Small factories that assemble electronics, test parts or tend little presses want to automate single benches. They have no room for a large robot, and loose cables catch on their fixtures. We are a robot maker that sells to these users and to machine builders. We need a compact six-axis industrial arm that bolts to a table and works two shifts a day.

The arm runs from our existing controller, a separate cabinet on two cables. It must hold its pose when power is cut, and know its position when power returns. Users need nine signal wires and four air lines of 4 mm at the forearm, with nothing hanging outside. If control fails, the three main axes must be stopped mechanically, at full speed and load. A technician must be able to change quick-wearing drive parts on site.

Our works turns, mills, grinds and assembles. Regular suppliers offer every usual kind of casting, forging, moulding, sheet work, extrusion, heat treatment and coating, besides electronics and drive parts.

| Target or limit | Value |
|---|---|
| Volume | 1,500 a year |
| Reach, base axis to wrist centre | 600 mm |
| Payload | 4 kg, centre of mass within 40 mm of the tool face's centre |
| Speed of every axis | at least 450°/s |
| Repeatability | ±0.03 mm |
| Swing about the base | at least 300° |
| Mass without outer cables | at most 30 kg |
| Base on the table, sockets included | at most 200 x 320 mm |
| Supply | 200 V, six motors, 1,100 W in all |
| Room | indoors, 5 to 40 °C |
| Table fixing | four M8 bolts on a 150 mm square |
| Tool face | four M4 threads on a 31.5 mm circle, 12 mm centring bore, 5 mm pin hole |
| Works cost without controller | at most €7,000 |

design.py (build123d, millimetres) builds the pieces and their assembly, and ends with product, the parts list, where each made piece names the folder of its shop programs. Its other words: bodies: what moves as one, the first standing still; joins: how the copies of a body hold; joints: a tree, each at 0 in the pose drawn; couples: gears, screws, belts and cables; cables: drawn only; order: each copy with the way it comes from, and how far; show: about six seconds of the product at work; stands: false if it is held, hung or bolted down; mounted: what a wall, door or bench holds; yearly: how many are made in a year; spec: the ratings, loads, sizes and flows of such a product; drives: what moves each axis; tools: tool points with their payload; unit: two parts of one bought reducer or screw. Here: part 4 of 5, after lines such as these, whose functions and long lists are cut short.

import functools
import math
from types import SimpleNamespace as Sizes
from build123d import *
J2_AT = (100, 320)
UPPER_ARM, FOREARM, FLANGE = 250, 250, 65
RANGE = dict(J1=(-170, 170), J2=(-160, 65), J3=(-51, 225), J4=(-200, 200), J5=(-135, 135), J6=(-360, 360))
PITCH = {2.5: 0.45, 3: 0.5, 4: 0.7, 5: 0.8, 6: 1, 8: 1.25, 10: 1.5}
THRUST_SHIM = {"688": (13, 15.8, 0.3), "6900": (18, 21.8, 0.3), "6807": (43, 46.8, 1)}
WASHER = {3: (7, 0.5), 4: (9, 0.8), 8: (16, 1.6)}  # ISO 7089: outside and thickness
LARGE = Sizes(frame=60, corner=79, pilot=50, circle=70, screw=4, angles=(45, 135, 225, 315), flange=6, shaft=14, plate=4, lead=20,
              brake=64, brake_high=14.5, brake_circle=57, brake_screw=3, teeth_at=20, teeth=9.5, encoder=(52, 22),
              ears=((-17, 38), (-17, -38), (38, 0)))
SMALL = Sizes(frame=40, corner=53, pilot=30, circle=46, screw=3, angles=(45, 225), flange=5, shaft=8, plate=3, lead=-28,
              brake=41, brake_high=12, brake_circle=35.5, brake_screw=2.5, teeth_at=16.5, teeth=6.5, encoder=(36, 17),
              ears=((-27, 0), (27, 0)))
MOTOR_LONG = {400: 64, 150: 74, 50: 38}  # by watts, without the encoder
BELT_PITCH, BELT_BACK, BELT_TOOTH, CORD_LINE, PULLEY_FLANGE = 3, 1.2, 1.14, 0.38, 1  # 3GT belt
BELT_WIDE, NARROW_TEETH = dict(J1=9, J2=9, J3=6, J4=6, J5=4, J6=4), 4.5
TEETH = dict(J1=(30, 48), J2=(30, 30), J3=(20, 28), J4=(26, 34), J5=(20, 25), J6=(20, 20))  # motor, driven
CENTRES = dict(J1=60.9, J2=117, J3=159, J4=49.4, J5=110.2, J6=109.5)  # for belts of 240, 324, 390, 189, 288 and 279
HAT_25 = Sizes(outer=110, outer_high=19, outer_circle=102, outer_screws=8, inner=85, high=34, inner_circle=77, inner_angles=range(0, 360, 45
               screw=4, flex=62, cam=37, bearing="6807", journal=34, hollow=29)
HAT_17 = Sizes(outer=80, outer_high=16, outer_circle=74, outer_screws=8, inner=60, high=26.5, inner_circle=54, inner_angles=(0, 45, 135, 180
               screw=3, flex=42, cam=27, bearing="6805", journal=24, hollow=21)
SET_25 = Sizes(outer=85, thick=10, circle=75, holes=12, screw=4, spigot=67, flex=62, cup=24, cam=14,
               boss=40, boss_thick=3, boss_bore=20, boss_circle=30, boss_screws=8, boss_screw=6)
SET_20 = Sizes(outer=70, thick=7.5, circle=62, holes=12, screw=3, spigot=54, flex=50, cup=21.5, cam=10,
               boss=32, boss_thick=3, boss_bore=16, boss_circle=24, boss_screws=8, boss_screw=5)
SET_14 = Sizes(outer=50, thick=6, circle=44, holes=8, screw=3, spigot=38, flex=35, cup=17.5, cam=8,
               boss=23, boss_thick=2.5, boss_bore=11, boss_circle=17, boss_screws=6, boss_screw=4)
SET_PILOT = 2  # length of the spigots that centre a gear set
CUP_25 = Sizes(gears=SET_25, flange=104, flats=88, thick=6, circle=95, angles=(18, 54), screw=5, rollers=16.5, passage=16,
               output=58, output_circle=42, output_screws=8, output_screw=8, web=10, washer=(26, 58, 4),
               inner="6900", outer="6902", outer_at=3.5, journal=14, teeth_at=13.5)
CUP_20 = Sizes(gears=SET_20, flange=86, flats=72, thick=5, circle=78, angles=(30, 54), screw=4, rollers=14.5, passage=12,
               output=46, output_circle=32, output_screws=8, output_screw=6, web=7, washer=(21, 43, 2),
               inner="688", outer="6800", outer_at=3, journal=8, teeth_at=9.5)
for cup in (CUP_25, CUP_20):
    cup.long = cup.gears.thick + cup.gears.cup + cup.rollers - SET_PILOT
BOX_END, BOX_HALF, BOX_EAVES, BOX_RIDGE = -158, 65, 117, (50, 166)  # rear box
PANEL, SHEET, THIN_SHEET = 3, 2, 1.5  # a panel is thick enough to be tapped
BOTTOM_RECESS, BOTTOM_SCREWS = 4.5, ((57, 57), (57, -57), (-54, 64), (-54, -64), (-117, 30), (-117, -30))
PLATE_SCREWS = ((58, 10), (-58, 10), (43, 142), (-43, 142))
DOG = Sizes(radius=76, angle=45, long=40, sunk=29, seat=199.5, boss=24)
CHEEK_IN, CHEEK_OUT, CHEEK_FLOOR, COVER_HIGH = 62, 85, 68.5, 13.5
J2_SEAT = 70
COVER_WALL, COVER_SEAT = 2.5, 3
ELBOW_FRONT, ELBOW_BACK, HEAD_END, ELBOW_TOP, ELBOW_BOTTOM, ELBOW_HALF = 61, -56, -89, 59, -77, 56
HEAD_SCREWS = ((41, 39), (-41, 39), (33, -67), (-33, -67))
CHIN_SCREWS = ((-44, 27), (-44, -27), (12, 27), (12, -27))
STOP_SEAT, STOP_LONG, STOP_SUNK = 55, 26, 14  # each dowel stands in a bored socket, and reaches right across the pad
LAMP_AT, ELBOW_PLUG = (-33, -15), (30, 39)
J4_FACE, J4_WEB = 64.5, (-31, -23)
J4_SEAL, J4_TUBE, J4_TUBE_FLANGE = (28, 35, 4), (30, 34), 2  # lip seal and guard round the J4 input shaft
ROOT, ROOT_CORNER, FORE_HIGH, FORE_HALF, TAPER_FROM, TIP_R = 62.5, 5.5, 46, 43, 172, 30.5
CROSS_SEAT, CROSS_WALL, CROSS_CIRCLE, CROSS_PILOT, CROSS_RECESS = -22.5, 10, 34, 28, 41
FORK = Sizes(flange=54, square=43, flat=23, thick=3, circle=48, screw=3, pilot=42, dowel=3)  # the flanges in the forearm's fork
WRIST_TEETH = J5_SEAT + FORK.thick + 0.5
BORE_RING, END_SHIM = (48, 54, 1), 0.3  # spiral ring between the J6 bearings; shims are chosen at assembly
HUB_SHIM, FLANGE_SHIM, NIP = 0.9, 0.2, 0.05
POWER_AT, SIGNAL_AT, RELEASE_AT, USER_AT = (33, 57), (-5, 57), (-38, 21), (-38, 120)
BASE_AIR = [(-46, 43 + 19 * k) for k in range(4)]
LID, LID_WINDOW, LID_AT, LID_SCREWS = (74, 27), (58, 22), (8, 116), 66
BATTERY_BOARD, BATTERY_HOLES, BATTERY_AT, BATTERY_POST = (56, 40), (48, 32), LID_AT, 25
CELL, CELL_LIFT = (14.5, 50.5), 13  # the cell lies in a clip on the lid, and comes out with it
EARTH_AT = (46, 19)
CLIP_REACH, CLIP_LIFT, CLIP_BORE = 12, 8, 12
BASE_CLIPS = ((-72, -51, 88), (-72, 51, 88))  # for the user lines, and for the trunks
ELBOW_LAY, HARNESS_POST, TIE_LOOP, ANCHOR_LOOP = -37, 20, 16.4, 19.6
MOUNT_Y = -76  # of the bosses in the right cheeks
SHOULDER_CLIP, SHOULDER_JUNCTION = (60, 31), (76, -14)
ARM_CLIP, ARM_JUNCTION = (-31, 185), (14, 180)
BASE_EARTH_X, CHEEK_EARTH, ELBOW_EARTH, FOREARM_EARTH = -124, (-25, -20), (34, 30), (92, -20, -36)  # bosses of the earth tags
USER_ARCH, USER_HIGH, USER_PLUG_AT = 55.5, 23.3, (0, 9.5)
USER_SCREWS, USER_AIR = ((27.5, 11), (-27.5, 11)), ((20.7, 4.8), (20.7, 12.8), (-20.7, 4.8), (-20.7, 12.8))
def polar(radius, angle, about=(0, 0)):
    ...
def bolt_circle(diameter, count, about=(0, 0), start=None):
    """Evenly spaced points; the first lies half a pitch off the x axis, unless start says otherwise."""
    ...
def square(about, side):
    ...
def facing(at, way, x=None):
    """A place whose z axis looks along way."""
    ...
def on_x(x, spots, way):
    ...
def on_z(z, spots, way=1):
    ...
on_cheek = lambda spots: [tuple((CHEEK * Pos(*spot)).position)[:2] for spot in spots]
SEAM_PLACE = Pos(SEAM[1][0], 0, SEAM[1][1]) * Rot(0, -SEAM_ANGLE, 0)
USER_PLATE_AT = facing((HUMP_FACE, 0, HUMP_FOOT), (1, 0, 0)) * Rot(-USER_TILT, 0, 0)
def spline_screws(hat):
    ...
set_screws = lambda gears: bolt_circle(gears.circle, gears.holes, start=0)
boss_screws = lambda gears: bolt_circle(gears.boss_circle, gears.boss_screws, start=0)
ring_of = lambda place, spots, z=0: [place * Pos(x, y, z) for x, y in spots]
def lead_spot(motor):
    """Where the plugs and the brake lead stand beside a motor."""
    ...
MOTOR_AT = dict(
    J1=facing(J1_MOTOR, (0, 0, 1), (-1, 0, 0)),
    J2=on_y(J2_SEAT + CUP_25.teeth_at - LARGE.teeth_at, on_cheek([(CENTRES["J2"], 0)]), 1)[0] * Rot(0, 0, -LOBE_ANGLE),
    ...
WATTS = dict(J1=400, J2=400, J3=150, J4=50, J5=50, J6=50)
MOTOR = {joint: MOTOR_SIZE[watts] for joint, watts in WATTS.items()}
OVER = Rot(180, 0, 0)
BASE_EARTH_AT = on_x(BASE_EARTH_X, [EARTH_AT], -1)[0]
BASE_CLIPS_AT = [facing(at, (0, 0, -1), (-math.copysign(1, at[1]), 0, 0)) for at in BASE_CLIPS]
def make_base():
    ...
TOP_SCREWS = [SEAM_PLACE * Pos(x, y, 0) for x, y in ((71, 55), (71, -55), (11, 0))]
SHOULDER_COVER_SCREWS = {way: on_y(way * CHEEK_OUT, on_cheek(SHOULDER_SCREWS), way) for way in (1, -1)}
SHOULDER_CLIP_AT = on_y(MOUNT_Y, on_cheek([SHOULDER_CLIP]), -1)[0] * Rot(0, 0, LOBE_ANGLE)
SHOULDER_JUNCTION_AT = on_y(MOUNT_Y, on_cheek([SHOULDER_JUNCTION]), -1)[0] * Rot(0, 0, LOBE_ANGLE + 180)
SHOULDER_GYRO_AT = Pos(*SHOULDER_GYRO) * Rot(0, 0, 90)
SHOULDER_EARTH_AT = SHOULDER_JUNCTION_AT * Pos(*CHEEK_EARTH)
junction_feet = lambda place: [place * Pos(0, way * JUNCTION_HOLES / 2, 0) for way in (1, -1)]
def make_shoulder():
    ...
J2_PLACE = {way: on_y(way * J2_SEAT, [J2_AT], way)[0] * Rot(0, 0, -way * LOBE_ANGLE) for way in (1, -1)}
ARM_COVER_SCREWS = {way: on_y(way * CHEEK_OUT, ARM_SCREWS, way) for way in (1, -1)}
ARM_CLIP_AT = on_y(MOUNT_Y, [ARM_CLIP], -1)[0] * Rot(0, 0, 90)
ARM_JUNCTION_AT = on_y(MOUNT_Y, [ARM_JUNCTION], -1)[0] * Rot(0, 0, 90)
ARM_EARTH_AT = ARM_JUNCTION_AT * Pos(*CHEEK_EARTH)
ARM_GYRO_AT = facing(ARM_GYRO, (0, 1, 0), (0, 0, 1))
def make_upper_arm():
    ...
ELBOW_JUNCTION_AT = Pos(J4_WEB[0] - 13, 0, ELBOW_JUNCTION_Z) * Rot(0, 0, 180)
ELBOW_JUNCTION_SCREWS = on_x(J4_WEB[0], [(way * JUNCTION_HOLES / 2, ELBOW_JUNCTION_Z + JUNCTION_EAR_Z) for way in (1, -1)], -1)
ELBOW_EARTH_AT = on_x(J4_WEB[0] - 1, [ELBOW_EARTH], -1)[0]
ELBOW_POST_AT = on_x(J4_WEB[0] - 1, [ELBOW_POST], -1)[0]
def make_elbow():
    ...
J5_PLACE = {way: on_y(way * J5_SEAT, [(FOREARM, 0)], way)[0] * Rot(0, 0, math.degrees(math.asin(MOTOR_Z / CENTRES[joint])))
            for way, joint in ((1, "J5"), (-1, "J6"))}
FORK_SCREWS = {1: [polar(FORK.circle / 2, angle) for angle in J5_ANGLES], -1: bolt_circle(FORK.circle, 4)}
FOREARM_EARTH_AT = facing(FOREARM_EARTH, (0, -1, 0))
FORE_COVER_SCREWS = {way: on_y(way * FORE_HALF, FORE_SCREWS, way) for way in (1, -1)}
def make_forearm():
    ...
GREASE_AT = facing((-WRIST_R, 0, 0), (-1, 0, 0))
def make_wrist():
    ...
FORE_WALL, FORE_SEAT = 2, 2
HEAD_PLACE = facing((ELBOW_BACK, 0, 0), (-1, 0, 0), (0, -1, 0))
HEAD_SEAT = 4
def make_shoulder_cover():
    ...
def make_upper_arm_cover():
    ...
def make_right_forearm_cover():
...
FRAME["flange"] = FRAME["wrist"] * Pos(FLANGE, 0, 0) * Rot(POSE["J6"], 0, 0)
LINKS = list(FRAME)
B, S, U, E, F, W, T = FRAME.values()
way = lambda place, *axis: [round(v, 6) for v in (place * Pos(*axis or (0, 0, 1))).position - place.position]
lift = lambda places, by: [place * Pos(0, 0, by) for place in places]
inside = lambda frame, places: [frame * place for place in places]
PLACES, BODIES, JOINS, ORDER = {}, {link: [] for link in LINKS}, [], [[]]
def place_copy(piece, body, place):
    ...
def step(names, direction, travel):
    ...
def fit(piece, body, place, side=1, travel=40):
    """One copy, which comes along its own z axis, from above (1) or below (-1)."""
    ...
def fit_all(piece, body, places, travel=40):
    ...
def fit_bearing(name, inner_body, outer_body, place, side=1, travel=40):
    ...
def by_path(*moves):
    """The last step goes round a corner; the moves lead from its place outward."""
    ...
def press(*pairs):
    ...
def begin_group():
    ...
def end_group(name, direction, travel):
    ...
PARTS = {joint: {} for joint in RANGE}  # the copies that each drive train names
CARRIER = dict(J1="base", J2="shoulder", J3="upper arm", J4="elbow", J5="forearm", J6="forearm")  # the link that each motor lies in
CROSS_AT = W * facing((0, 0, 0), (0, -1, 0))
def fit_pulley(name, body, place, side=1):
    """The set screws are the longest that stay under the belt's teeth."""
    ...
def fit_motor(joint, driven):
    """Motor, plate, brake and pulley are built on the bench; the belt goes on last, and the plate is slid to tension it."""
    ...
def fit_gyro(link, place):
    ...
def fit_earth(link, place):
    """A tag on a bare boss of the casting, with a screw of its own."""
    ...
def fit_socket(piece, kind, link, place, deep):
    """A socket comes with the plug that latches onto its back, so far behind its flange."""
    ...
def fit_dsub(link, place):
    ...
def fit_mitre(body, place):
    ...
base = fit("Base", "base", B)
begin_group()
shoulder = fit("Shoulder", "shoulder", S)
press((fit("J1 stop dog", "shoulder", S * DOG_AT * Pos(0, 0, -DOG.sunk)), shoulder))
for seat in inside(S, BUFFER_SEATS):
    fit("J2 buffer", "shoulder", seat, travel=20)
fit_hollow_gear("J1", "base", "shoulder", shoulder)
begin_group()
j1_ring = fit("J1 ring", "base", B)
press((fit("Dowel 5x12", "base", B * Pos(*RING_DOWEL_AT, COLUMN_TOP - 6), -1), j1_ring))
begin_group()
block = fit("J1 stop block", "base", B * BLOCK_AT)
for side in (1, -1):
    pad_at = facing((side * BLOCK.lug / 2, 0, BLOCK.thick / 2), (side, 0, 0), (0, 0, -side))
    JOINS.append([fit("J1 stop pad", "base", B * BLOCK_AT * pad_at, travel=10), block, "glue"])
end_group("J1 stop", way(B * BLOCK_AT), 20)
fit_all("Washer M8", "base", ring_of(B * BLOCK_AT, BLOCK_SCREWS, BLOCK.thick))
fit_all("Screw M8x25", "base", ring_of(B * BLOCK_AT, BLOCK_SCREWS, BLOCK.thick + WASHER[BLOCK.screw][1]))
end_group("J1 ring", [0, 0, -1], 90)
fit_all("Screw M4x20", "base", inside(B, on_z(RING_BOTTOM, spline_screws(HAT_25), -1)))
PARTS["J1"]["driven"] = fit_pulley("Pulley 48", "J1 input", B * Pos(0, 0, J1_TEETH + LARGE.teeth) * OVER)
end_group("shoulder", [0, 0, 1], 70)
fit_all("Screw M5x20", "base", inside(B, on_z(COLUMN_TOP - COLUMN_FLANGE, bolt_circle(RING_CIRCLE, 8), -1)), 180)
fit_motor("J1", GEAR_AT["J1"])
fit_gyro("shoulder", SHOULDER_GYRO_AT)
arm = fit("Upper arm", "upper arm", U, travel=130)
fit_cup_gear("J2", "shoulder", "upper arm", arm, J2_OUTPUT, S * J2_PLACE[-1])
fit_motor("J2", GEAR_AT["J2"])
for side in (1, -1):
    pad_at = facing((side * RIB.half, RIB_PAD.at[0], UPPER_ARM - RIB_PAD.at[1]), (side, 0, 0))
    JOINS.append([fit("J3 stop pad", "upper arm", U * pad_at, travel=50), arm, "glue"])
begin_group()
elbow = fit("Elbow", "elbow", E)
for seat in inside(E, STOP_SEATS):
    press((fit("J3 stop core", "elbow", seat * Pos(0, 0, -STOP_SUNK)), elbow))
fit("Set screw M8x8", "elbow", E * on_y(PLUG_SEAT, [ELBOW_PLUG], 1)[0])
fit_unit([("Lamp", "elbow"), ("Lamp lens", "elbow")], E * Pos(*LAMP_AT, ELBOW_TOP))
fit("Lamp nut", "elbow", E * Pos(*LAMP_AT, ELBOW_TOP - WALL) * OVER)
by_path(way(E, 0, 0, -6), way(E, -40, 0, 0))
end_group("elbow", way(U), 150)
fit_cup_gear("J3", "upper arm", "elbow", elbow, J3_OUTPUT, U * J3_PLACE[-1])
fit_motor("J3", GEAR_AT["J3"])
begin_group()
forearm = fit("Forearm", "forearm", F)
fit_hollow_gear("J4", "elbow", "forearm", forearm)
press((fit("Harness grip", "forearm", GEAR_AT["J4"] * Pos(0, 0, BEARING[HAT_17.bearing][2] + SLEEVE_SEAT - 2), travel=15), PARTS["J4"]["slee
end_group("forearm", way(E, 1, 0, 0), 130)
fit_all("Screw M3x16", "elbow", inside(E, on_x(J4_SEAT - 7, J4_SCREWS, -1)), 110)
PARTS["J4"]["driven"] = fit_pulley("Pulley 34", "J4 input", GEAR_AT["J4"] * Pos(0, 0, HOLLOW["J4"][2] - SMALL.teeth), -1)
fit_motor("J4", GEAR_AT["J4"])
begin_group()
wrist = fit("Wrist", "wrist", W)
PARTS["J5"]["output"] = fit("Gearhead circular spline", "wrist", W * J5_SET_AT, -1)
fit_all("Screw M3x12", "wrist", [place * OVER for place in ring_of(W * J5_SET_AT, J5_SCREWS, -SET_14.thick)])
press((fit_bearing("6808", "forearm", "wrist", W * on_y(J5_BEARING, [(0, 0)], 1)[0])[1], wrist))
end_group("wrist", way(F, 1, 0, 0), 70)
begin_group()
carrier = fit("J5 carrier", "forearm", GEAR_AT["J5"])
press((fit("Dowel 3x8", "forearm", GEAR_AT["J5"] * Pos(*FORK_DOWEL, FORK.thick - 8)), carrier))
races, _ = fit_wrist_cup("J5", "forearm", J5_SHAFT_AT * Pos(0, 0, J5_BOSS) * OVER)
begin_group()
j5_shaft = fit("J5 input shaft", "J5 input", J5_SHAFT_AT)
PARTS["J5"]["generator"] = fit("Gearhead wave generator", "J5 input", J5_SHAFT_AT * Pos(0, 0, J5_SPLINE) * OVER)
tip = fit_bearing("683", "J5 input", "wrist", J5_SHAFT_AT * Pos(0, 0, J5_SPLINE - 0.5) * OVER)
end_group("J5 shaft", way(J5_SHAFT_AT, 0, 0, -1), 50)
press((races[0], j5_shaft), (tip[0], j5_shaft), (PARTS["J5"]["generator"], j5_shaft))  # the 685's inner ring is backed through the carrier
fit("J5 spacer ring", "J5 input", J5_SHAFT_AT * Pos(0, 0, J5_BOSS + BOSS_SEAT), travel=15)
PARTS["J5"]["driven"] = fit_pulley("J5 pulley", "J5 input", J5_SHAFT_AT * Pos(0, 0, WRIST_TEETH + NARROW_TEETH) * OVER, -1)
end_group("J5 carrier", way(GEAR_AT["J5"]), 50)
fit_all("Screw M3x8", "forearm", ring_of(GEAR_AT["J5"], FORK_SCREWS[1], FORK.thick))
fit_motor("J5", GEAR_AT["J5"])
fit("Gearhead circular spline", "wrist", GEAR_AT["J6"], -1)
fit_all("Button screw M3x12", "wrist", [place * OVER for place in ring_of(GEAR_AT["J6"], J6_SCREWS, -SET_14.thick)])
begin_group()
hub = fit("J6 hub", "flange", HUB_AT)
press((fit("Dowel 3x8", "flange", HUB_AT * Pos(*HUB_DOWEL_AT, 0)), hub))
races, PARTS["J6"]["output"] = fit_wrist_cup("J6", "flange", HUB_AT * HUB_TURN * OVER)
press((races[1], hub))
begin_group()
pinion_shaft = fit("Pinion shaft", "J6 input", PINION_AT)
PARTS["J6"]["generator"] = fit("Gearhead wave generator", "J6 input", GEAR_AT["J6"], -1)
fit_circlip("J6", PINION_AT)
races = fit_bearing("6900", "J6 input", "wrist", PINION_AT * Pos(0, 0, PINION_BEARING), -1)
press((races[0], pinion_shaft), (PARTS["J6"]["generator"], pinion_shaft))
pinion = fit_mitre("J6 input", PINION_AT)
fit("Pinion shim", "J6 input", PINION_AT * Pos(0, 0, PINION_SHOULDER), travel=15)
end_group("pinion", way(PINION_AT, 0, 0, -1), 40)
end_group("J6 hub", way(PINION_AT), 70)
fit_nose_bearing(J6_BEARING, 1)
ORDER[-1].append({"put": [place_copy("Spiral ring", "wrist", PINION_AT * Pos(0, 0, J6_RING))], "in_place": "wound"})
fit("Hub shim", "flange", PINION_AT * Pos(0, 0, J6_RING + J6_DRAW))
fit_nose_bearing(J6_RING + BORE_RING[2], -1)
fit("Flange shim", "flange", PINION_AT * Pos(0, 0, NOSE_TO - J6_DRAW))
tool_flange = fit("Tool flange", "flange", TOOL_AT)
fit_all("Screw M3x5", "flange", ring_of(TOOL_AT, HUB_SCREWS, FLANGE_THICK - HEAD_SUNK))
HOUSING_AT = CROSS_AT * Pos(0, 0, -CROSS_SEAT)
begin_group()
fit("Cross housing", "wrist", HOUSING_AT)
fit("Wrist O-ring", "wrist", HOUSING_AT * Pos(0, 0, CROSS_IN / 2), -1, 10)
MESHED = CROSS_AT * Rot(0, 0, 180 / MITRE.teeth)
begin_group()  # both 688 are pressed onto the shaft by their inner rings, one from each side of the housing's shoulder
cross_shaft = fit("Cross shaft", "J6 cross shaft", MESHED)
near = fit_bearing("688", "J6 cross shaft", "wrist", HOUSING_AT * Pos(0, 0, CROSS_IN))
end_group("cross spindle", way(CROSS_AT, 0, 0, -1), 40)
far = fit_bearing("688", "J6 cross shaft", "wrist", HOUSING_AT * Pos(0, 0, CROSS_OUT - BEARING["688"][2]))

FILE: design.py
press((near[0], cross_shaft), (far[0], cross_shaft))
cross_gear = fit_mitre("J6 cross shaft", MESHED)
fit("Shim", "J6 cross shaft", MESHED * Pos(0, 0, WRIST_TEETH - 0.5), travel=15)
PARTS["J6"]["driven"] = fit_pulley("J6 pulley", "J6 cross shaft", MESHED * Pos(0, 0, WRIST_TEETH + NARROW_TEETH) * OVER, -1)
end_group("cross shaft", way(CROSS_AT), 50)
fit_all("Screw M3x8", "wrist", ring_of(HOUSING_AT, bolt_circle(CROSS_CIRCLE, 4), CROSS_FLANGE))
HOLDER_AT = F * J5_PLACE[-1]
fit("Fork shim", "wrist", HOLDER_AT * Pos(0, 0, FORK_BEARING - END_SHIM), travel=25)  # it takes the end play out of J5
begin_group()  # the 6805 is pressed into its holder on the bench, and slides onto the cross housing
holder = fit("J5 bearing holder", "forearm", HOLDER_AT)
press((fit_bearing("6805", "wrist", "forearm", HOLDER_AT * Pos(0, 0, FORK_BEARING), -1)[1], holder))
end_group("J5 holder", way(CROSS_AT), 25)
fit_all("Screw M3x8", "forearm", ring_of(HOLDER_AT, FORK_SCREWS[-1], FORK.thick))
fit_motor("J6", CROSS_AT)
fit("Set screw M6x5", "wrist", W * GREASE_AT * Pos(0, 0, -0.3), travel=10)  # grease plug

# Harness mounts, earth tags and gyros
for link, place in (("shoulder", SHOULDER_JUNCTION_AT), ("upper arm", ARM_JUNCTION_AT)):
    for kind in JUNCTION:
        fit(f"{kind} connector", link, FRAME[link] * place)
    fit_all("Screw M3x8", link, lift(junction_feet(FRAME[link] * place), 3))
step([place_copy(f"{kind} connector", "elbow", E * ELBOW_JUNCTION_AT) for kind in JUNCTION], way(E, -1, 0, 0), 40)
fit_all("Screw M3x8", "elbow", inside(E, lift(ELBOW_JUNCTION_SCREWS, 3)))
for link, place in (*[("base", place) for place in BASE_CLIPS_AT], ("shoulder", SHOULDER_CLIP_AT), ("upper arm", ARM_CLIP_AT)):
    fit("Harness clip", link, FRAME[link] * place, travel=100)
    fit("Screw M3x6", link, FRAME[link] * place * Pos(0, 0, 2), travel=100)
fit("Harness post", "elbow", E * ELBOW_POST_AT)  # the user lines are tied to it
for link, place in zip(LINKS, (BASE_EARTH_AT, SHOULDER_EARTH_AT, ARM_EARTH_AT, ELBOW_EARTH_AT, FOREARM_EARTH_AT)):
    fit_earth(link, place)
fit_gyro("upper arm", ARM_GYRO_AT)

# User plate
begin_group()
fit("User plate", "forearm", F * USER_PLATE_AT)
fit_all("Air fitting", "forearm", ring_of(F * USER_PLATE_AT, USER_AIR, PANEL))
fit_dsub("forearm", F * USER_PLATE_AT * Pos(*USER_PLUG_AT, PANEL))
end_group("user plate", way(F * USER_PLATE_AT), 30)
fit_all("Screw M3x8", "forearm", ring_of(F * USER_PLATE_AT, USER_SCREWS, PANEL), 20)

# Connector plate: its z axis looks into the base
REAR = facing((BOX_END - PANEL, 0, 0), (1, 0, 0))
outside = lambda spots, by=0: [place * OVER for place in ring_of(B * REAR, spots, -by)]
BATTERY_BOARD_AT = REAR * Pos(*BATTERY_AT, PANEL + BATTERY_POST + BOARD) * OVER
begin_group()
fit("Connector plate", "base", B * REAR)
fit("Sub-plate", "base", B * REAR * Pos(0, 0, -PANEL), -1)
fit_all("Screw M3x6", "base", outside(SUB_PLATE_SCREWS, PANEL))

for kind, at in (("Power", POWER_AT), ("Signal", SIGNAL_AT)):
    fit_socket(f"{kind} socket", kind, "base", outside([at], PANEL)[0], 12)
    fit_all("Screw M3x5", "base", outside(square(at, SOCKET_HOLES), PANEL + 2))
fit("Brake release socket", "base", outside([RELEASE_AT])[0] * Rot(0, 0, 90))
fit_all("Screw M2.5x5", "base", outside(square(RELEASE_AT, SMALL_SOCKET_HOLES)[::2], 2))
fit_dsub("base", outside([USER_AT])[0] * Rot(0, 0, 90))
fit_all("Air fitting", "base", outside(BASE_AIR))
fit("Screw M4x8", "base", outside([EARTH_AT])[0])  # earth stud
fit("Earth tag", "base", B * REAR * Pos(*EARTH_AT, PANEL))
fit("Nut M4", "base", B * REAR * Pos(*EARTH_AT, PANEL + 1))
fit_all("Board post", "base", ring_of(B * REAR, BATTERY_POSTS, PANEL))
fit("Battery board", "base", B * BATTERY_BOARD_AT, -1)
fit_all("Screw M3x6", "base", ring_of(B * REAR, BATTERY_POSTS, PANEL + BATTERY_POST + BOARD))
CELL_AT = REAR * Pos(*LID_AT, 0)
begin_group()
fit("Battery lid", "base", B * REAR * Pos(0, 0, -SHEET))
cell_clip = fit("Cell clip", "base", B * CELL_AT)
fit("Button screw M3x4", "base", B * CELL_AT * Pos(0, 0, 2))
JOINS.append([step([place_copy("Cell", "base", B * CELL_AT)], way(B * CELL_AT, 1, 0, 0), 50)[0], cell_clip, "clamp"])
end_group("battery lid", way(B, -1, 0, 0), 40)
fit_all("Screw M3x5", "base", outside(LID_HOLES, SHEET))
end_group("connector plate", way(B, -1, 0, 0), 50)
fit_all("Screw M4x8", "base", outside(PLATE_SCREWS))


# ---- The harness. A run is a list of corners (link, point, bend radius), each rounded to its radius. All
# It is held on both sides of every joint that it crosses: by two clips in the base, a clip and the connectors' strain reliefs in shoulder and
# upper arm, a post and ties in the elbow, and a grip in the forearm's sleeve. No tie lies in a joint, so the twist spreads over 120 mm or more.
# Between these points it is greased and cut 15 mm longer than it is drawn

BEND = 3.2  # radius of a bend, in diameters
POWER, SIGNAL, MOTOR_LEAD, ENCODER_LEAD, THIN_LEAD, TUBE = 6, 4.5, 3.5, 3, 2, 4
BLACK_LEAD, GREY_LEAD, EARTH_LEAD = "black rubber", "grey rubber", "green-yellow rubber"
LAY_Y, BUNDLE_BEND = MOUNT_Y - CLIP_LIFT, 17
GYRO_PLUG, BATTERY_PLUG, CELL_PLUG, SPARE_PLUG = (0, -8), (-14, 15), (0, 9), (10, 9)  # on their boards


def corners(link, *points, on=Location(), radius=0):
    return [(link, (FRAME[link] * on * Pos(*point)).position, radius) for point in points]


def plugged(link, place, point, out, reach):
    """The end of a run in a plug, and the corner that lies straight out of it."""
    return corners(link, point, tuple(Vector(point) + Vector(out) * reach), on=place)


def cable(diameter, finish, *parts):
    run = [corner for part in parts for corner in part]
    ways = [(b[1] - a[1]).normalized() for a, b in zip(run, run[1:])]
    through = [(*run[0][:2], ways[0])]
    for (link, at, radius), before, after in zip(run[1:], ways, ways[1:]):
        tangent = (radius or BEND * diameter) * math.tan(math.radians(before.get_angle(after)) / 2)
        first, last = link if isinstance(link, tuple) else (link, link)  # a bend may cross a joint
        through += [(first, at - before * tangent, before), (last, at + after * tangent, after)][:2 if tangent > 0.05 else 1]
    through.append((*run[-1][:2], ways[-1]))
    return {"d": diameter, "finish": finish,
            "through": [[link, [round(v, 2) for v in at], [round(v, 4) for v in heading]] for link, at, heading in through]}


def strand(run, radius, angle):
    """The corners of one strand of a bundle, which keeps its place round the core through every bend."""
    ways = [(b[1] - a[1]).normalized() for a, b in zip(run, run[1:])]
    offset, shifted = Vector(0, 0, radius).rotate(Axis((0, 0, 0), ways[0]), angle), []
    for (link, at, _), before, after in zip(run, ways[:1] + ways, ways + ways[-1:]):
        turn, inward = before.get_angle(after), (after - before * before.dot(after))
        inside_by = offset.dot(inward.normalized()) if turn > 0.01 else 0
        shifted.append((link, at + offset - before * inside_by * math.tan(math.radians(turn) / 2), BUNDLE_BEND - inside_by))
        offset = offset.rotate(Axis((0, 0, 0), before.cross(after)), turn) if turn > 0.01 else offset
    return shifted


in_cheek = lambda *points: corners("shoulder", *[(x, y, z) for a, c, y in points for x, z in on_cheek([(a, c)])])  # along, across, y
rear = lambda at, depth, reach: plugged("base", REAR, (*at, depth), (0, 0, 1), reach)
JUNCTION_AT = {"shoulder": SHOULDER_JUNCTION_AT, "upper arm": ARM_JUNCTION_AT, "elbow": ELBOW_JUNCTION_AT}
port = lambda link, name, side, reach: plugged(link, JUNCTION_AT[link], (side * JUNCTION_LONG / 2, *JUNCTION_PORT[name]), (side, 0, 0), reach)
gyro_plug = lambda link, place: plugged(link, place, (*GYRO_PLUG, BOARD), (0, 0, 1), 9)


def motor_plug(joint, encoder=False, out=(1, 0, 0), reach=12):
    motor, long = MOTOR[joint], MOTOR_LONG[WATTS[joint]]
    middle = Vector(motor.frame / 2 + (3 if encoder else 4.5), lead_spot(motor)[1], -long + (-7.5 if encoder else 8))
    return plugged(CARRIER[joint], MOTOR_AT[joint], tuple(middle + Vector(out) * (4 if encoder or out[0] else 5)), out, reach)


def brake_lead(joint):
    motor, high = MOTOR[joint], MOTOR[joint].plate + 6
    return corners(CARRIER[joint], (*lead_spot(motor), 14 - MOTOR_LONG[WATTS[joint]]), (*lead_spot(motor), high),
                   (*polar(motor.brake / 2, motor.lead), high), on=MOTOR_AT[joint])


# The user's cable and the four air tubes round it run from the base to the forearm, through all four hollow joints.
# They end in small plugs and on barbs behind the two plates.
CLIP_X, BASE_LAY = BASE_CLIPS[0][0], (BASE_CLIPS[0][1] + CLIP_REACH, BASE_CLIPS[0][2] - CLIP_LIFT)
SHOULDER_LAY, ARM_LAY = SHOULDER_CLIP[1] - CLIP_REACH, ARM_CLIP[0] + CLIP_REACH
BUNDLE = [*corners("base", (-106, *BASE_LAY), (CLIP_X, *BASE_LAY), (0, *BASE_LAY), (0, 0, BASE_LAY[1])), *corners("shoulder", (0, 0, 205)),
          *in_cheek((128, SHOULDER_LAY, LAY_Y), (45, SHOULDER_LAY, LAY_Y), (0, 0, LAY_Y)),
          *corners("upper arm", (0, -24, 0), (-8, -42, 80), (ARM_LAY, LAY_Y, 140), (ARM_LAY, LAY_Y, 200), (0, LAY_Y - 3, UPPER_ARM)),
          *corners("elbow", (0, ELBOW_LAY, 0), (-74, ELBOW_LAY, 0), (-74, 0, 0)), *corners("forearm", (J4_FACE + 9, 0, 0))]
AIR_WAYS = list(zip(BASE_AIR, (135, 225, 45, 315), [USER_AIR[k] for k in (1, 3, 0, 2)]))
TRUNK_BACK, USER_BACK = 12 - PANEL + BACK_PLUG["Trunk"][1], 5 + BACK_PLUG["User"][1]  # where the leads leave the back plugs


def user_line(finish, start, offset, end, depth, ahead, behind):
    """In the forearm it turns up and back, so far ahead of the sleeve, and forward again, so far behind its end."""
    line = strand(BUNDLE, *offset)
    link, last, _ = line[-1]
    return cable(TUBE, finish, start, line[:-1], [(link, last + Vector(way(F, ahead, 0, 0)), 0)],
                 plugged("forearm", USER_PLATE_AT, (*end, -depth), (0, 0, -1), behind)[::-1])


def base_trunk(start, reach, rise, x, level):
    """From a back plug through the left clip, so far above its middle, and up J1."""
    y, z = -BASE_LAY[0], BASE_LAY[1] + rise
    return [*rear(start, TRUNK_BACK, reach), *corners("base", (CLIP_X - 21, y, z), (CLIP_X + 14, y, z), (x, y, level), (x, 0, level)),
            *corners("shoulder", (x, 0, 204), (x, -42, 212))]


def beside_bundle(diameter, valley, first, last):
    """The corners of a trunk that lies in a valley between the air tubes, from one corner of the bundle to another."""
    return [(link, at, 0) for link, at, _ in strand(BUNDLE, 3.3 + diameter / 1.6, valley)[first:last + 1]]


def through_j3(diameter, valley, leaves):
    """The corners of a trunk that turns into the J3 stub, lies there in a valley of the bundle, and leaves it at a level."""
    x, _, z = (E.inverse() * Pos(beside_bundle(diameter, valley, 12, 12)[0][1])).position
    return [(("upper arm", "elbow"), (E * Pos(x, LAY_Y + 3, z)).position, 0), *corners("elbow", (x, leaves, z))]


def earth_lead(link, *points, on):
    return cable(THIN_LEAD, EARTH_LEAD, corners(link, *points, on=on))


def wrist_lead(joint, encoder, socket, valley):
    """From the elbow's connector through J4, in a valley between the air tubes."""
    diameter, finish = (ENCODER_LEAD, GREY_LEAD) if encoder else (MOTOR_LEAD, BLACK_LEAD)
    y, z = polar(3.8 + diameter / 2.4, valley)
    return cable(diameter, finish, port("elbow", socket, 1, 13), corners("elbow", (-70, y, z)),
                 corners("forearm", (J4_FACE + 15, y, z)), motor_plug(joint, encoder, reach=10)[::-1])


CABLES = [
    *[user_line("#3f78c8 plastic", rear(start, 7, 12), (TUBE + 0.05, angle), end, 4, 22, 18) for start, angle, end in AIR_WAYS],
    user_line(GREY_LEAD, rear(USER_AT, USER_BACK, 13), (0, 0), USER_PLUG_AT, USER_BACK - PANEL, 28, 18),
    # Power trunk: phases, brakes and earth of J2 to J6, and the lamp
    cable(POWER, BLACK_LEAD, base_trunk(POWER_AT, 12, -2.6, 7, 60), port("shoulder", "power", -1, 42)[::-1]),
    cable(POWER, BLACK_LEAD, port("shoulder", "power", 1, 20), beside_bundle(POWER, 270, 7, 9),
          corners("upper arm", (20.5, -81, 135)), port("upper arm", "power", -1, 1)[:1]),
    cable(POWER, BLACK_LEAD, port("upper arm", "power", 1, 18), through_j3(POWER, 270, -46), port("elbow", "power", -1, 40)[::-1]),
    # Signal trunk: encoders of J2 to J6, their backup line, and the gyros
    cable(SIGNAL, GREY_LEAD, base_trunk(SIGNAL_AT, 10, 3.3, -7, 70), port("shoulder", "signal", -1, 45)[::-1]),
    cable(SIGNAL, GREY_LEAD, port("shoulder", "signal", 1, 20), beside_bundle(SIGNAL, 180, 7, 9),
          corners("upper arm", (-1.2, -80, 135)), port("upper arm", "signal", -1, 1)[:1]),
    cable(SIGNAL, GREY_LEAD, port("upper arm", "signal", 1, 18), through_j3(SIGNAL, 0, -46), corners("elbow", (19, -28, 5)),
          port("elbow", "signal", -1, 50)[::-1]),
    # Base
    cable(MOTOR_LEAD, BLACK_LEAD, rear((POWER_AT[0], POWER_AT[1] - 7), TRUNK_BACK, 10), motor_plug("J1")[::-1]),
    cable(ENCODER_LEAD, GREY_LEAD, rear((SIGNAL_AT[0], SIGNAL_AT[1] - 7), TRUNK_BACK, 10), motor_plug("J1", True)[::-1]),
    cable(THIN_LEAD, GREY_LEAD, rear((SIGNAL_AT[0], SIGNAL_AT[1] + 7), TRUNK_BACK, 7), corners("base", (-135, -8, 76), (-150, -12, 88)),
          plugged("base", BATTERY_BOARD_AT, (*BATTERY_PLUG, BOARD), (0, 0, 1), 17)[::-1]),
    # The cell's lead is long enough to draw the lid out, and its plug lies behind the window
    cable(THIN_LEAD, "red rubber", plugged("base", CELL_AT, (CELL[1] / 2, 0, CELL_LIFT), (1, 0, 0), 7),
          corners("base", (CELL[1] / 2 + 7, -12, 20), on=CELL_AT), plugged("base", BATTERY_BOARD_AT, (*CELL_PLUG, BOARD), (0, 0, 1), 8)[::-1]),
    cable(ENCODER_LEAD, BLACK_LEAD, rear(RELEASE_AT, 12, 22), rear((POWER_AT[0] - 6, POWER_AT[1] - 4), TRUNK_BACK, 15)[::-1]),
    # Earth: from the power socket to the plate's stud, on to the base, and from a connector or plug in each link to its tag
    cable(ENCODER_LEAD, EARTH_LEAD, rear((EARTH_AT[0], EARTH_AT[1] + 5), PANEL + 1, 26), rear((POWER_AT[0] + 6, POWER_AT[1] - 4), TRUNK_BACK, 11)[::-1]),
    cable(ENCODER_LEAD, EARTH_LEAD, corners("base", *[(x, EARTH_AT[0], EARTH_AT[1] - 5) for x in (BOX_END + 1, BASE_EARTH_X - 1)])),
    earth_lead("shoulder", (12, 3.5, 4), (5, 1, 1.3), on=SHOULDER_EARTH_AT),
    earth_lead("upper arm", (12, 3.5, 4), (5, 1, 1.3), on=ARM_EARTH_AT),
    earth_lead("elbow", (-15, 0, 12), (-5, 0, 12), (-5, 0, 1), on=ELBOW_EARTH_AT),
    cable(THIN_LEAD, EARTH_LEAD, motor_plug("J6", out=(0, 1, 0), reach=7), corners("forearm", (108, -4, -26), (108, -22, -31)),
          corners("forearm", (5, 0, 1.5), on=FOREARM_EARTH_AT)),
    # Shoulder
    cable(MOTOR_LEAD, BLACK_LEAD, port("shoulder", "motor", -1, 45), in_cheek((147, -22, -48), (168, -14, -25)), motor_plug("J2", reach=12.5)[::-1]),
    cable(ENCODER_LEAD, GREY_LEAD, port("shoulder", "encoder", -1, 45), in_cheek((146, -13, -52), (164, -12, -28)),
          motor_plug("J2", True, reach=10)[::-1]),
    cable(THIN_LEAD, GREY_LEAD, port("shoulder", "gyro", -1, 55), in_cheek((146, 2, -45)), gyro_plug("shoulder", SHOULDER_GYRO_AT)[::-1]),
    # Upper arm
    cable(MOTOR_LEAD, BLACK_LEAD, port("upper arm", "motor", -1, 35), corners("upper arm", (28, -54, 86), (20, -24, 60)),
          motor_plug("J3", out=(0, 1, 0), reach=12.5)[::-1]),
    cable(ENCODER_LEAD, GREY_LEAD, port("upper arm", "encoder", -1, 35), corners("upper arm", (14, -56, 90), (15, -36, 63)),
          motor_plug("J3", True, (0, 1, 0), 10)[::-1]),
    cable(THIN_LEAD, GREY_LEAD, port("upper arm", "gyro", -1, 35),
          corners("upper arm", (19, -58, 92), (26, -24, 66), (26, 20, 68), (19, 50, 73), (19, 87, 73)),
          gyro_plug("upper arm", ARM_GYRO_AT)[::-1]),
    # Elbow and forearm
    cable(MOTOR_LEAD, BLACK_LEAD, port("elbow", "motor", -1, 14), corners("elbow", (-1, 20, 30), (-1, 20, -17)), motor_plug("J4", out=(0, -1, 0))[:1]),
    cable(ENCODER_LEAD, GREY_LEAD, port("elbow", "encoder", -1, 28), corners("elbow", (14.5, 20, 34), (14.5, 20, -17)), motor_plug("J4", True, (0, -1, 0))[:1]),
    *[cable(THIN_LEAD, finish, plugged("elbow", ELBOW_JUNCTION_AT, (JUNCTION_LONG / 2, JUNCTION_PORT["lamp"][0] + y, 12), (1, 0, 0), 7),
            plugged("elbow", Pos(*LAMP_AT, ELBOW_TOP), (-3.8, -y, -9.5), (-1, 0, 0), 27)[::-1])
            for finish, y in (("red rubber", 1.1), (BLACK_LEAD, -1.1))],
    wrist_lead("J5", False, "power", 71), wrist_lead("J5", True, "signal", 161), wrist_lead("J6", False, "motor", 341),
    wrist_lead("J6", True, "encoder", 251),
    *[cable(THIN_LEAD, "yellow rubber", brake_lead(joint)) for joint in RANGE],
]
# Above J2 a tie binds the trunks to the bundle. In the elbow one holds the bundle to its post, and one the wrist's leads to the bundle.
(_, TIE_FROM, _), (_, TIE_TO, _) = strand(BUNDLE, 2.1, 249)[8:10]
for piece, link, place in (("Cable tie", "upper arm", Location(Plane(TIE_FROM, z_dir=TIE_TO - TIE_FROM).offset(36))),
                           ("Cable tie", "elbow", E * facing((-59.5, 0, 0), (1, 0, 0), (0, 0, -1))),
                           ("Anchor tie", "elbow", E * facing((-45, ELBOW_LAY, -3.3), (1, 0, 0), (0, 0, -1)))):
    ORDER[-1].append({"put": [place_copy(piece, link, place)], "in_place": "tied"})

# ---- The covers go on last

fit("Bottom plate", "base", B * Pos(0, 0, BOTTOM_RECESS - SHEET), -1)
fit_all("Button screw M4x8", "base", inside(B, on_z(BOTTOM_RECESS - SHEET, BOTTOM_SCREWS, -1)))
fit("Chin plate", "elbow", E * Pos(0, 0, ELBOW_BOTTOM - THIN_SHEET), -1, 10)
fit_all("Button screw M3x6", "elbow", inside(E, on_z(ELBOW_BOTTOM - THIN_SHEET, CHIN_SCREWS, -1)), 10)
by_path(way(E, 0, 0, -10), way(E, -130, 0, 0))
fit("Top cover", "shoulder", S * SEAM_PLACE, travel=20)
fit_all("Cover screw M4x10", "shoulder", inside(S, lift(TOP_SCREWS, COVER_SEAT)), 20)
fit("Head cover", "elbow", E * HEAD_PLACE)
fit_all("Cover screw M4x10", "elbow", inside(E, on_x(ELBOW_BACK - HEAD_SEAT, HEAD_SCREWS, -1)))
for side, hand in ((1, "Left"), (-1, "Right")):
    fit("Shoulder cover", "shoulder", S * J2_PLACE[side] * Pos(0, 0, CHEEK_OUT - J2_SEAT))
    fit_all("Cover screw M4x10", "shoulder", inside(S, lift(SHOULDER_COVER_SCREWS[side], COVER_SEAT)))
    fit("Upper arm cover", "upper arm", U * facing((0, side * CHEEK_OUT, 0), (0, side, 0), (-side, 0, 0)))
    fit_all("Cover screw M4x10", "upper arm", inside(U, lift(ARM_COVER_SCREWS[side], COVER_SEAT)))
    fit(f"{hand} forearm cover", "forearm", F * facing((0, side * FORE_HALF, 0), (0, side, 0)))
    by_path(way(F, 0, side * 11, 0), way(F, 70, 0, 0), way(F, 0, side * 60, 0))
    fit_all("Cover screw M3x8", "forearm", inside(F, lift(FORE_COVER_SCREWS[side], FORE_SEAT)))
# The left covers lie over the belts of J2 and J3, and warn that the arm falls when these come off
for link, (x, z) in (("shoulder", J2_AT), ("upper arm", (0, 190))):
    label_at = FRAME[link] * facing((x, CHEEK_OUT + COVER_HIGH, z), (0, 1, 0), (-1, 0, 0))
    JOINS.append([fit("Belt label", link, label_at), f"{link.capitalize()} cover-1", "glue"])


def placed(name, piece):
    return [place * piece for place in PLACES[name]]


if __name__ == "__main__":
    assembly = Compound(children=[
        *placed("Base", make_base()),  # Base
        *placed("Shoulder", make_shoulder()),  # Shoulder
        *placed("Upper arm", make_upper_arm()),  # Upper arm
        *placed("Elbow", make_elbow()),  # Elbow
        *placed("Forearm", make_forearm()),  # Forearm
        *placed("Wrist", make_wrist()),  # Wrist
        *placed("Shoulder cover", make_shoulder_cover()),  # Shoulder cover
        *placed("Upper arm cover", make_upper_arm_cover()),  # Upper arm cover
        *placed("Left forearm cover", make_left_forearm_cover()),  # Left forearm cover
        *placed("Right forearm cover", make_right_forearm_cover()),  # Right forearm cover
        *placed("Top cover", make_top_cover()),  # Top cover
        *placed("Head cover", make_head_cover()),  # Head cover
        *placed("J1 ring", make_j1_ring()),  # J1 ring
        *placed("Tool flange", make_tool_flange()),  # Tool flange
        *placed("J1 input shaft", make_j1_input_shaft()),  # J1 input shaft
        *placed("J2 input shaft", make_j2_input_shaft()),  # J2 input shaft
        *placed("J3 input shaft", make_j3_input_shaft()),  # J3 input shaft
        *placed("J4 input shaft", make_j4_input_shaft()),  # J4 input shaft
        *placed("J5 input shaft", make_j5_input_shaft()),  # J5 input shaft
        *placed("Cross shaft", make_cross_shaft()),  # Cross shaft
        *placed("Pinion shaft", make_pinion_shaft()),  # Pinion shaft
        *placed("J2 stub", make_j2_stub()),  # J2 stub
        *placed("J3 stub", make_j3_stub()),  # J3 stub
        *placed("J2 input cap", make_j2_input_cap()),  # J2 input cap
        *placed("J3 input cap", make_j3_input_cap()),  # J3 input cap
        *placed("Cross housing", make_cross_housing()),  # Cross housing
        *placed("J5 bearing holder", make_j5_bearing_holder()),  # J5 bearing holder
        *placed("J5 carrier", make_j5_carrier()),  # J5 carrier
        *placed("J6 hub", make_j6_hub()),  # J6 hub
        *placed("J2 spacer", make_j2_spacer()),  # J2 spacer
        *placed("J3 spacer", make_j3_spacer()),  # J3 spacer
        *placed("J4 guard tube", make_j4_guard_tube()),  # J4 guard tube
        *placed("J1 stop block", make_j1_stop_block()),  # J1 stop block
        *placed("Pulley 20", make_pulley_20()),  # Pulley 20
        *placed("Pulley 26", make_pulley_26()),  # Pulley 26
        *placed("Pulley 28", make_pulley_28()),  # Pulley 28
        *placed("Pulley 34", make_pulley_34()),  # Pulley 34
        *placed("Pulley 30", make_pulley_30()),  # Pulley 30
        *placed("Pulley 48", make_pulley_48()),  # Pulley 48
        *placed("J5 pulley", make_j5_pulley()),  # J5 pulley
        *placed("J6 pulley", make_j6_pulley()),  # J6 pulley

        *placed("J1 sleeve", make_j1_sleeve()),  # J1 sleeve
        *placed("J4 sleeve", make_j4_sleeve()),  # J4 sleeve
        *placed("Large motor plate", make_large_motor_plate()),  # Large motor plate
        *placed("Small motor plate", make_small_motor_plate()),  # Small motor plate
        *placed("Forearm motor plate", make_forearm_motor_plate()),  # Forearm motor plate
        *placed("J2 washer ring", make_j2_washer_ring()),  # J2 washer ring
        *placed("J3 washer ring", make_j3_washer_ring()),  # J3 washer ring
        *placed("Bottom plate", make_bottom_plate()),  # Bottom plate
        *placed("Connector plate", make_connector_plate()),  # Connector plate
        *placed("Sub-plate", make_sub_plate()),  # Sub-plate
        *placed("Battery lid", make_battery_lid()),  # Battery lid
        *placed("User plate", make_user_plate()),  # User plate
        *placed("Chin plate", make_chin_plate()),  # Chin plate
        *placed("Gyro board", make_gyro_board()),  # Gyro board
        *placed("Battery board", make_battery_board()),  # Battery board
        *placed("J1 circular spline", make_hat_circular_spline(HAT_25)),  # J1 circular spline
        *placed("J1 flexspline", make_hat_flexspline(HAT_25)),  # J1 flexspline
        *placed("J1 wave generator", make_hat_wave_generator(HAT_25)),  # J1 wave generator
        *placed("J2 circular spline", make_circular_spline(SET_25)),  # J2 circular spline
        *placed("J2 flexspline", make_flexspline(SET_25)),  # J2 flexspline
        *placed("J2 wave generator", make_wave_generator(SET_25)),  # J2 wave generator
        *placed("J2 output bearing outer", make_output_outer_ring(CUP_25)),  # J2 output bearing outer
        *placed("J2 output bearing inner", make_output_inner_ring(CUP_25)),  # J2 output bearing inner
        *placed("J3 circular spline", make_circular_spline(SET_20)),  # J3 circular spline
        *placed("J3 flexspline", make_flexspline(SET_20)),  # J3 flexspline
        *placed("J3 wave generator", make_wave_generator(SET_20)),  # J3 wave generator
        *placed("J3 output bearing outer", make_output_outer_ring(CUP_20)),  # J3 output bearing outer
        *placed("J3 output bearing inner", make_output_inner_ring(CUP_20)),  # J3 output bearing inner
        *placed("J4 circular spline", make_hat_circular_spline(HAT_17)),  # J4 circular spline
        *placed("J4 flexspline", make_hat_flexspline(HAT_17)),  # J4 flexspline
        *placed("J4 wave generator", make_hat_wave_generator(HAT_17)),  # J4 wave generator
        *placed("Gearhead circular spline", make_circular_spline(SET_14)),  # Gearhead circular spline
        *placed("Gearhead flexspline", make_flexspline(SET_14)),  # Gearhead flexspline
        *placed("Gearhead wave generator", make_wave_generator(SET_14)),  # Gearhead wave generator
        *placed("J4 seal", make_lip_seal()),  # J4 seal
        *placed("Motor 400 W stator", make_stator(400)),  # Motor 400 W stator
        *placed("Motor 400 W rotor", make_rotor(400)),  # Motor 400 W rotor
        *placed("Motor 400 W encoder", make_encoder(400)),  # Motor 400 W encoder
        *placed("Motor 150 W stator", make_stator(150)),  # Motor 150 W stator
        *placed("Motor 150 W rotor", make_rotor(150)),  # Motor 150 W rotor
        *placed("Motor 150 W encoder", make_encoder(150)),  # Motor 150 W encoder
        *placed("Motor 50 W stator", make_stator(50)),  # Motor 50 W stator
        *placed("Motor 50 W rotor", make_rotor(50)),  # Motor 50 W rotor
        *placed("Motor 50 W encoder", make_encoder(50)),  # Motor 50 W encoder
        *placed("Large brake", make_brake(LARGE)),  # Large brake
        *placed("Large brake disc", make_brake_disc(LARGE)),  # Large brake disc
        *placed("Small brake", make_brake(SMALL)),  # Small brake
        *placed("Small brake disc", make_brake_disc(SMALL)),  # Small brake disc
        *placed("J1 belt", make_belt("J1")),  # J1 belt
        *placed("J2 belt", make_belt("J2")),  # J2 belt
        *placed("J3 belt", make_belt("J3")),  # J3 belt
        *placed("J4 belt", make_belt("J4")),  # J4 belt
        *placed("J5 belt", make_belt("J5")),  # J5 belt
        *placed("J6 belt", make_belt("J6")),  # J6 belt
        *placed("Mitre gear", make_mitre_gear()),  # Mitre gear
        *placed("Shim", make_washer(8, 10, 0.5)),  # Shim
        *placed("Pinion shim", make_washer(5, 7, END_SHIM)),  # Pinion shim
        *placed("Fork shim", make_washer(25, 28, END_SHIM)),  # Fork shim
        *placed("Hub shim", make_washer(40, 43.5, HUB_SHIM)),  # Hub shim
        *placed("Flange shim", make_washer(40, 43.5, FLANGE_SHIM)),  # Flange shim
        *placed("Washer M8", make_washer(8.4, *WASHER[8])),  # Washer M8
        *placed("Spiral ring", make_washer(*BORE_RING)),  # Spiral ring
        *placed("J1 shim", make_washer(*THRUST_SHIM[HAT_25.bearing])),  # J1 shim
        *placed("J2 shim", make_washer(*THRUST_SHIM[CUP_25.inner])),  # J2 shim
        *placed("J3 shim", make_washer(*THRUST_SHIM[CUP_20.inner])),  # J3 shim
        *placed("Disc spring 6805", make_disc_spring("6805")),  # Disc spring 6805
        *placed("Circlip 8", make_circlip(8)),  # Circlip 8
        *placed("Circlip 10", make_circlip(10)),  # Circlip 10
        *placed("Circlip 14", make_circlip(14)),  # Circlip 14
        *placed("Circlip 27", make_circlip(27)),  # Circlip 27
        *placed("Circlip 37", make_circlip(37)),  # Circlip 37
        *placed("J5 spacer ring", make_washer(*J5_SPACER)),  # J5 spacer ring
        *placed("J2 key", make_key(14, 8)),  # J2 key
        *placed("J3 key", make_key(8, 6)),  # J3 key
        *placed("Dowel 3x8", make_dowel(3, 8)),  # Dowel 3x8
        *placed("Dowel 5x12", make_dowel(5, 12)),  # Dowel 5x12
        *placed("J1 stop dog", make_pull_dowel(DOG.long)),  # J1 stop dog
        *placed("J1 stop pad", make_block_pad()),  # J1 stop pad
        *placed("J2 buffer", make_buffer()),  # J2 buffer
        *placed("J3 stop pad", make_stop_pad()),  # J3 stop pad
        *placed("J3 stop core", make_pull_dowel(STOP_LONG)),  # J3 stop core
        *placed("Belt label", make_belt_label()),  # Belt label
        *placed("Lamp", make_lamp()),  # Lamp
        *placed("Lamp lens", make_lamp_lens()),  # Lamp lens
        *placed("Lamp nut", make_nut(8, 10, 2.5)),  # Lamp nut
        *placed("Air fitting", make_air_fitting()),  # Air fitting
        *placed("User plug", make_dsub()),  # User plug
        *placed("Jack post", make_jack_post()),  # Jack post
        *placed("User back plug", make_back_plug("User")),  # User back plug
        *placed("Power back plug", make_back_plug("Trunk")),  # Power back plug
        *placed("Signal back plug", make_back_plug("Trunk")),  # Signal back plug
        *placed("Power socket", make_socket(25, SOCKET_HOLES, 3, 4)),  # Power socket
        *placed("Signal socket", make_socket(25, SOCKET_HOLES, 3, 4)),  # Signal socket
        *placed("Brake release socket", make_socket(13, SMALL_SOCKET_HOLES, 2.5, 2)),  # Brake release socket
        *placed("Power connector", make_junction("Power")),  # Power connector
        *placed("Signal connector", make_junction("Signal")),  # Signal connector
        *placed("Cell", make_cell()),  # Cell
        *placed("Cell clip", make_cell_clip()),  # Cell clip
        *placed("Harness clip", make_clip()),  # Harness clip
        *placed("Earth tag", make_washer(4.3, 10, 1)),  # Earth tag
        *placed("Nut M4", make_nut(4, 7, 3.2)),  # Nut M4
        *placed("Cable tie", make_tie(TIE_LOOP)),  # Cable tie
        *placed("Anchor tie", make_tie(ANCHOR_LOOP)),  # Anchor tie
        *placed("Harness grip", make_harness_grip()),  # Harness grip
        *placed("Harness post", make_post(HARNESS_POST, 6)),  # Harness post
        *placed("Board post", make_post(BATTERY_POST, PANEL)),  # Board post
        *placed("Wrist O-ring", make_o_ring(CROSS_PILOT - 2 * GROOVE_DEEP)),  # Wrist O-ring
        *placed("Bearing 683 inner", make_bearing_ring("683", inner=True)),  # Bearing 683 inner
        *placed("Bearing 683 outer", make_bearing_ring("683", inner=False)),  # Bearing 683 outer
        *placed("Bearing 685 inner", make_bearing_ring("685", inner=True)),  # Bearing 685 inner
        *placed("Bearing 685 outer", make_bearing_ring("685", inner=False)),  # Bearing 685 outer
        *placed("Bearing 688 inner", make_bearing_ring("688", inner=True)),  # Bearing 688 inner
        *placed("Bearing 688 outer", make_bearing_ring("688", inner=False)),  # Bearing 688 outer
        *placed("Bearing 6800 inner", make_bearing_ring("6800", inner=True)),  # Bearing 6800 inner
        *placed("Bearing 6800 outer", make_bearing_ring("6800", inner=False)),  # Bearing 6800 outer
        *placed("Bearing 6900 inner", make_bearing_ring("6900", inner=True)),  # Bearing 6900 inner
        *placed("Bearing 6900 outer", make_bearing_ring("6900", inner=False)),  # Bearing 6900 outer
        *placed("Bearing 6902 inner", make_bearing_ring("6902", inner=True)),  # Bearing 6902 inner
        *placed("Bearing 6902 outer", make_bearing_ring("6902", inner=False)),  # Bearing 6902 outer
        *placed("Bearing 6805 inner", make_bearing_ring("6805", inner=True)),  # Bearing 6805 inner
        *placed("Bearing 6805 outer", make_bearing_ring("6805", inner=False)),  # Bearing 6805 outer
        *placed("Bearing 6805 2RZ inner", make_bearing_ring("6805", inner=True)),  # Bearing 6805 2RZ inner
        *placed("Bearing 6805 2RZ outer", make_bearing_ring("6805", inner=False)),  # Bearing 6805 2RZ outer
        *placed("Bearing 6807 inner", make_bearing_ring("6807", inner=True)),  # Bearing 6807 inner
        *placed("Bearing 6807 outer", make_bearing_ring("6807", inner=False)),  # Bearing 6807 outer
        *placed("Bearing 6808 inner", make_bearing_ring("6808", inner=True)),  # Bearing 6808 inner
        *placed("Bearing 6808 outer", make_bearing_ring("6808", inner=False)),  # Bearing 6808 outer
        *placed("Bearing 6811 inner", make_bearing_ring("6811", inner=True)),  # Bearing 6811 inner
        *placed("Bearing 6811 outer", make_bearing_ring("6811", inner=False)),  # Bearing 6811 outer
        *placed("Button screw M3x4", make_button_screw(3, 4)),  # Button screw M3x4
        *placed("Button screw M3x6", make_button_screw(3, 6)),  # Button screw M3x6
        *placed("Button screw M3x12", make_button_screw(3, 12)),  # Button screw M3x12
        *placed("Button screw M4x8", make_button_screw(4, 8)),  # Button screw M4x8
        *placed("Cover screw M3x8", make_cover_screw(3, 8)),  # Cover screw M3x8
        *placed("Cover screw M4x10", make_cover_screw(4, 10)),  # Cover screw M4x10
        *placed("Low screw M6x20", make_low_screw()),  # Low screw M6x20
        *placed("Screw M2.5x5", make_cap_screw(2.5, 5)),  # Screw M2.5x5
        *placed("Screw M2.5x10", make_cap_screw(2.5, 10)),  # Screw M2.5x10
        *placed("Screw M3x5", make_cap_screw(3, 5)),  # Screw M3x5
        *placed("Screw M3x6", make_cap_screw(3, 6)),  # Screw M3x6
        *placed("Screw M3x8", make_cap_screw(3, 8)),  # Screw M3x8
        *placed("Screw M3x10", make_cap_screw(3, 10)),  # Screw M3x10
        *placed("Screw M3x12", make_cap_screw(3, 12)),  # Screw M3x12
        *placed("Screw M3x16", make_cap_screw(3, 16)),  # Screw M3x16
        *placed("Screw M3x22", make_cap_screw(3, 22)),  # Screw M3x22
        *placed("Screw M3x40", make_cap_screw(3, 40)),  # Screw M3x40
        *placed("Screw M4x6", make_cap_screw(4, 6)),  # Screw M4x6
        *placed("Screw M4x8", make_cap_screw(4, 8)),  # Screw M4x8
        *placed("Screw M4x10", make_cap_screw(4, 10)),  # Screw M4x10
        *placed("Screw M4x12", make_cap_screw(4, 12)),  # Screw M4x12
        *placed("Screw M4x20", make_cap_screw(4, 20)),  # Screw M4x20
        *placed("Screw M4x25", make_cap_screw(4, 25)),  # Screw M4x25
        *placed("Screw M4x45", make_cap_screw(4, 45)),  # Screw M4x45
        *placed("Screw M5x12", make_cap_screw(5, 12)),  # Screw M5x12
        *placed("Screw M5x14", make_cap_screw(5, 14)),  # Screw M5x14
        *placed("Screw M5x20", make_cap_screw(5, 20)),  # Screw M5x20
        *placed("Screw M6x12", make_cap_screw(6, 12)),  # Screw M6x12
        *placed("Screw M8x25", make_cap_screw(8, 25)),  # Screw M8x25
        *placed("Set screw M2.5x2.5", make_set_screw(2.5, 2.5)),  # Set screw M2.5x2.5
        *placed("Set screw M2.5x3", make_set_screw(2.5, 3)),  # Set screw M2.5x3
        *placed("Set screw M2.5x4", make_set_screw(2.5, 4)),  # Set screw M2.5x4
        *placed("Set screw M2.5x5", make_set_screw(2.5, 5)),  # Set screw M2.5x5
        *placed("Set screw M3x3", make_set_screw(3, 3)),  # Set screw M3x3
        *placed("Set screw M3x4", make_set_screw(3, 4)),  # Set screw M3x4
        *placed("Set screw M3x5", make_set_screw(3, 5)),  # Set screw M3x5
        *placed("Set screw M6x5", make_set_screw(6, 5)),  # Set screw M6x5
        *placed("Set screw M8x8", make_set_screw(8, 8)),  # Set screw M8x8
    ])


# ---- The product

WHITE, BEIGE, BLUE, BLACK = "#ececee paint", "#b3ab9c paint", "#1d2f9e paint", "#1c1c1e plastic"
ALUMINIUM, CAST, STEEL, STAINLESS, SHEET_STEEL = "aluminium 6061-T6", "aluminium A356", "steel C45", "stainless steel 303", "steel DC01"
MADE = {
    **{name: (CAST, WHITE) for name in ("Base", "Shoulder", "Upper arm", "Elbow", "Forearm")},
    "Wrist": (CAST, BLUE),
    **{f"{name} cover": ("ABS", BEIGE) for name in ("Shoulder", "Upper arm", "Left forearm", "Right forearm", "Top", "Head")},
    "J1 ring": (STEEL, "chrome"),
    "Tool flange": (STAINLESS, "stainless steel"),
    **{name: (STEEL, "steel") for name in ("J1 input shaft", "J2 input shaft", "J3 input shaft", "J4 input shaft", "J5 input shaft",
                                           "Cross shaft", "Pinion shaft", "J2 stub", "J3 stub", "J2 input cap", "J3 input cap", "Cross housing",
                                           "J5 carrier", "J5 bearing holder", "J6 hub")},
    "J1 stop block": ("alloy steel 42CrMo4", "blackened steel"),
    **{name: (ALUMINIUM, "aluminium") for name in ("J2 spacer", "J3 spacer", "J4 guard tube", *PULLEY)},
    **{f"{joint} sleeve": (ALUMINIUM, "aluminium") for joint in HOLLOW},
    **{f"{name} motor plate": ("mild steel S235", "zinc steel") for name in ("Large", "Small", "Forearm")},
    **{name: (SHEET_STEEL, "zinc steel") for name in ("Bottom plate", "Connector plate", "Sub-plate", "Battery lid", "User plate")},
    "Chin plate": (SHEET_STEEL, WHITE),
    **{f"{name} board": ("FR4", "green") for name in ("Gyro", "Battery")},
    **{f"{joint} washer ring": ("wear steel 450 HB", "steel") for joint in CUP},
}


def bought(name, finish, material, grams, threads=()):
    return {"bought": name, "finish": finish, "material": material, "grams": grams, **({"threads": list(threads)} if threads else {})}


def thread(size, start, end, male=False):
    return {"male": male, "d": size, "pitch": PITCH[size], "from": list(start), "to": list(end)}


def reducer(prefix, name, grams, spline_threads=()):
    return {f"{prefix} circular spline": bought(name, "steel", "steel", grams[0], spline_threads),
            f"{prefix} flexspline": bought(name, "steel", "steel", grams[1]),
            f"{prefix} wave generator": bought(name, "blackened steel", "steel", grams[2])}


def output_bearing(joint, size, grams):
    cup, gears = CUP[joint], CUP[joint].gears
    name = f"sealed crossed roller output bearing for gear set {size}, {gears.outer} x {cup.rollers + SET_PILOT}"
    down = lambda screw, spots: [thread(screw, (x, y, cup.rollers), (x, y, cup.rollers - TAP_DEEP)) for x, y in spots]
    output = [thread(cup.output_screw, (x, y, 0), (x, y, TAP_DEEP + 2)) for x, y in bolt_circle(cup.output_circle, cup.output_screws)]
    return {f"{joint} output bearing outer": bought(name, "steel", "steel", grams[0], down(gears.screw, set_screws(gears))),
            f"{joint} output bearing inner": bought(name, "steel", "steel", grams[1], output + down(gears.boss_screw, boss_screws(gears)))}


hat_threads = lambda hat: [thread(hat.screw, (x, y, -hat.high), (x, y, TAP_DEEP - hat.high)) for x, y in spline_screws(hat)]
post_threads = lambda long, stud: [thread(3, (0, 0, 0), (0, 0, -stud), True), thread(3, (0, 0, long), (0, 0, long - 7))]


def belt_length(joint):
    small, large = (teeth * BELT_PITCH / 2 / math.pi for teeth in TEETH[joint])
    return BELT_PITCH * round((2 * CENTRES[joint] + math.pi * (small + large) + (large - small) ** 2 / CENTRES[joint]) / BELT_PITCH)


MOTOR_RATING = {400: ("1.27 N m 2.7 A", (820, 260, 70)), 150: ("0.48 N m 1.5 A", (440, 120, 40)), 50: ("0.16 N m 0.6 A", (220, 60, 40))}
MOTOR_PARTS = (("stator", "black paint", "steel"), ("rotor", "steel", "steel"), ("encoder", "dark grey plastic", "PBT-GF30"))
BOUGHT = {
    **reducer("J1", "strain wave reducer size 25, 50:1, hollow hat type with crossed roller bearing and seal", (620, 620, 130), hat_threads(HAT_25)),
    **reducer("J2", "strain wave reducer size 25, 80:1, cup-type component set, 82 N m rated, 178 peak", (200, 75, 145)),
    **reducer("J3", "strain wave reducer size 20, 50:1, cup-type component set, 33 N m rated, 73 peak", (120, 55, 105)),
    **output_bearing("J2", 25, (320, 280)),
    **output_bearing("J3", 20, (190, 150)),
    **reducer("J4", "strain wave reducer size 17, 50:1, hollow hat type with crossed roller bearing and seal", (230, 280, 50), hat_threads(HAT_17)),
    **reducer("Gearhead", "strain wave reducer size 14, 50:1, cup-type component set, 7 N m rated, 23 peak", (45, 15, 30)),
    "J4 seal": {**bought("springless shaft lip seal {} x {} x {}".format(*J4_SEAL), "black rubber", "rubber NBR", 3), "flexible": True},
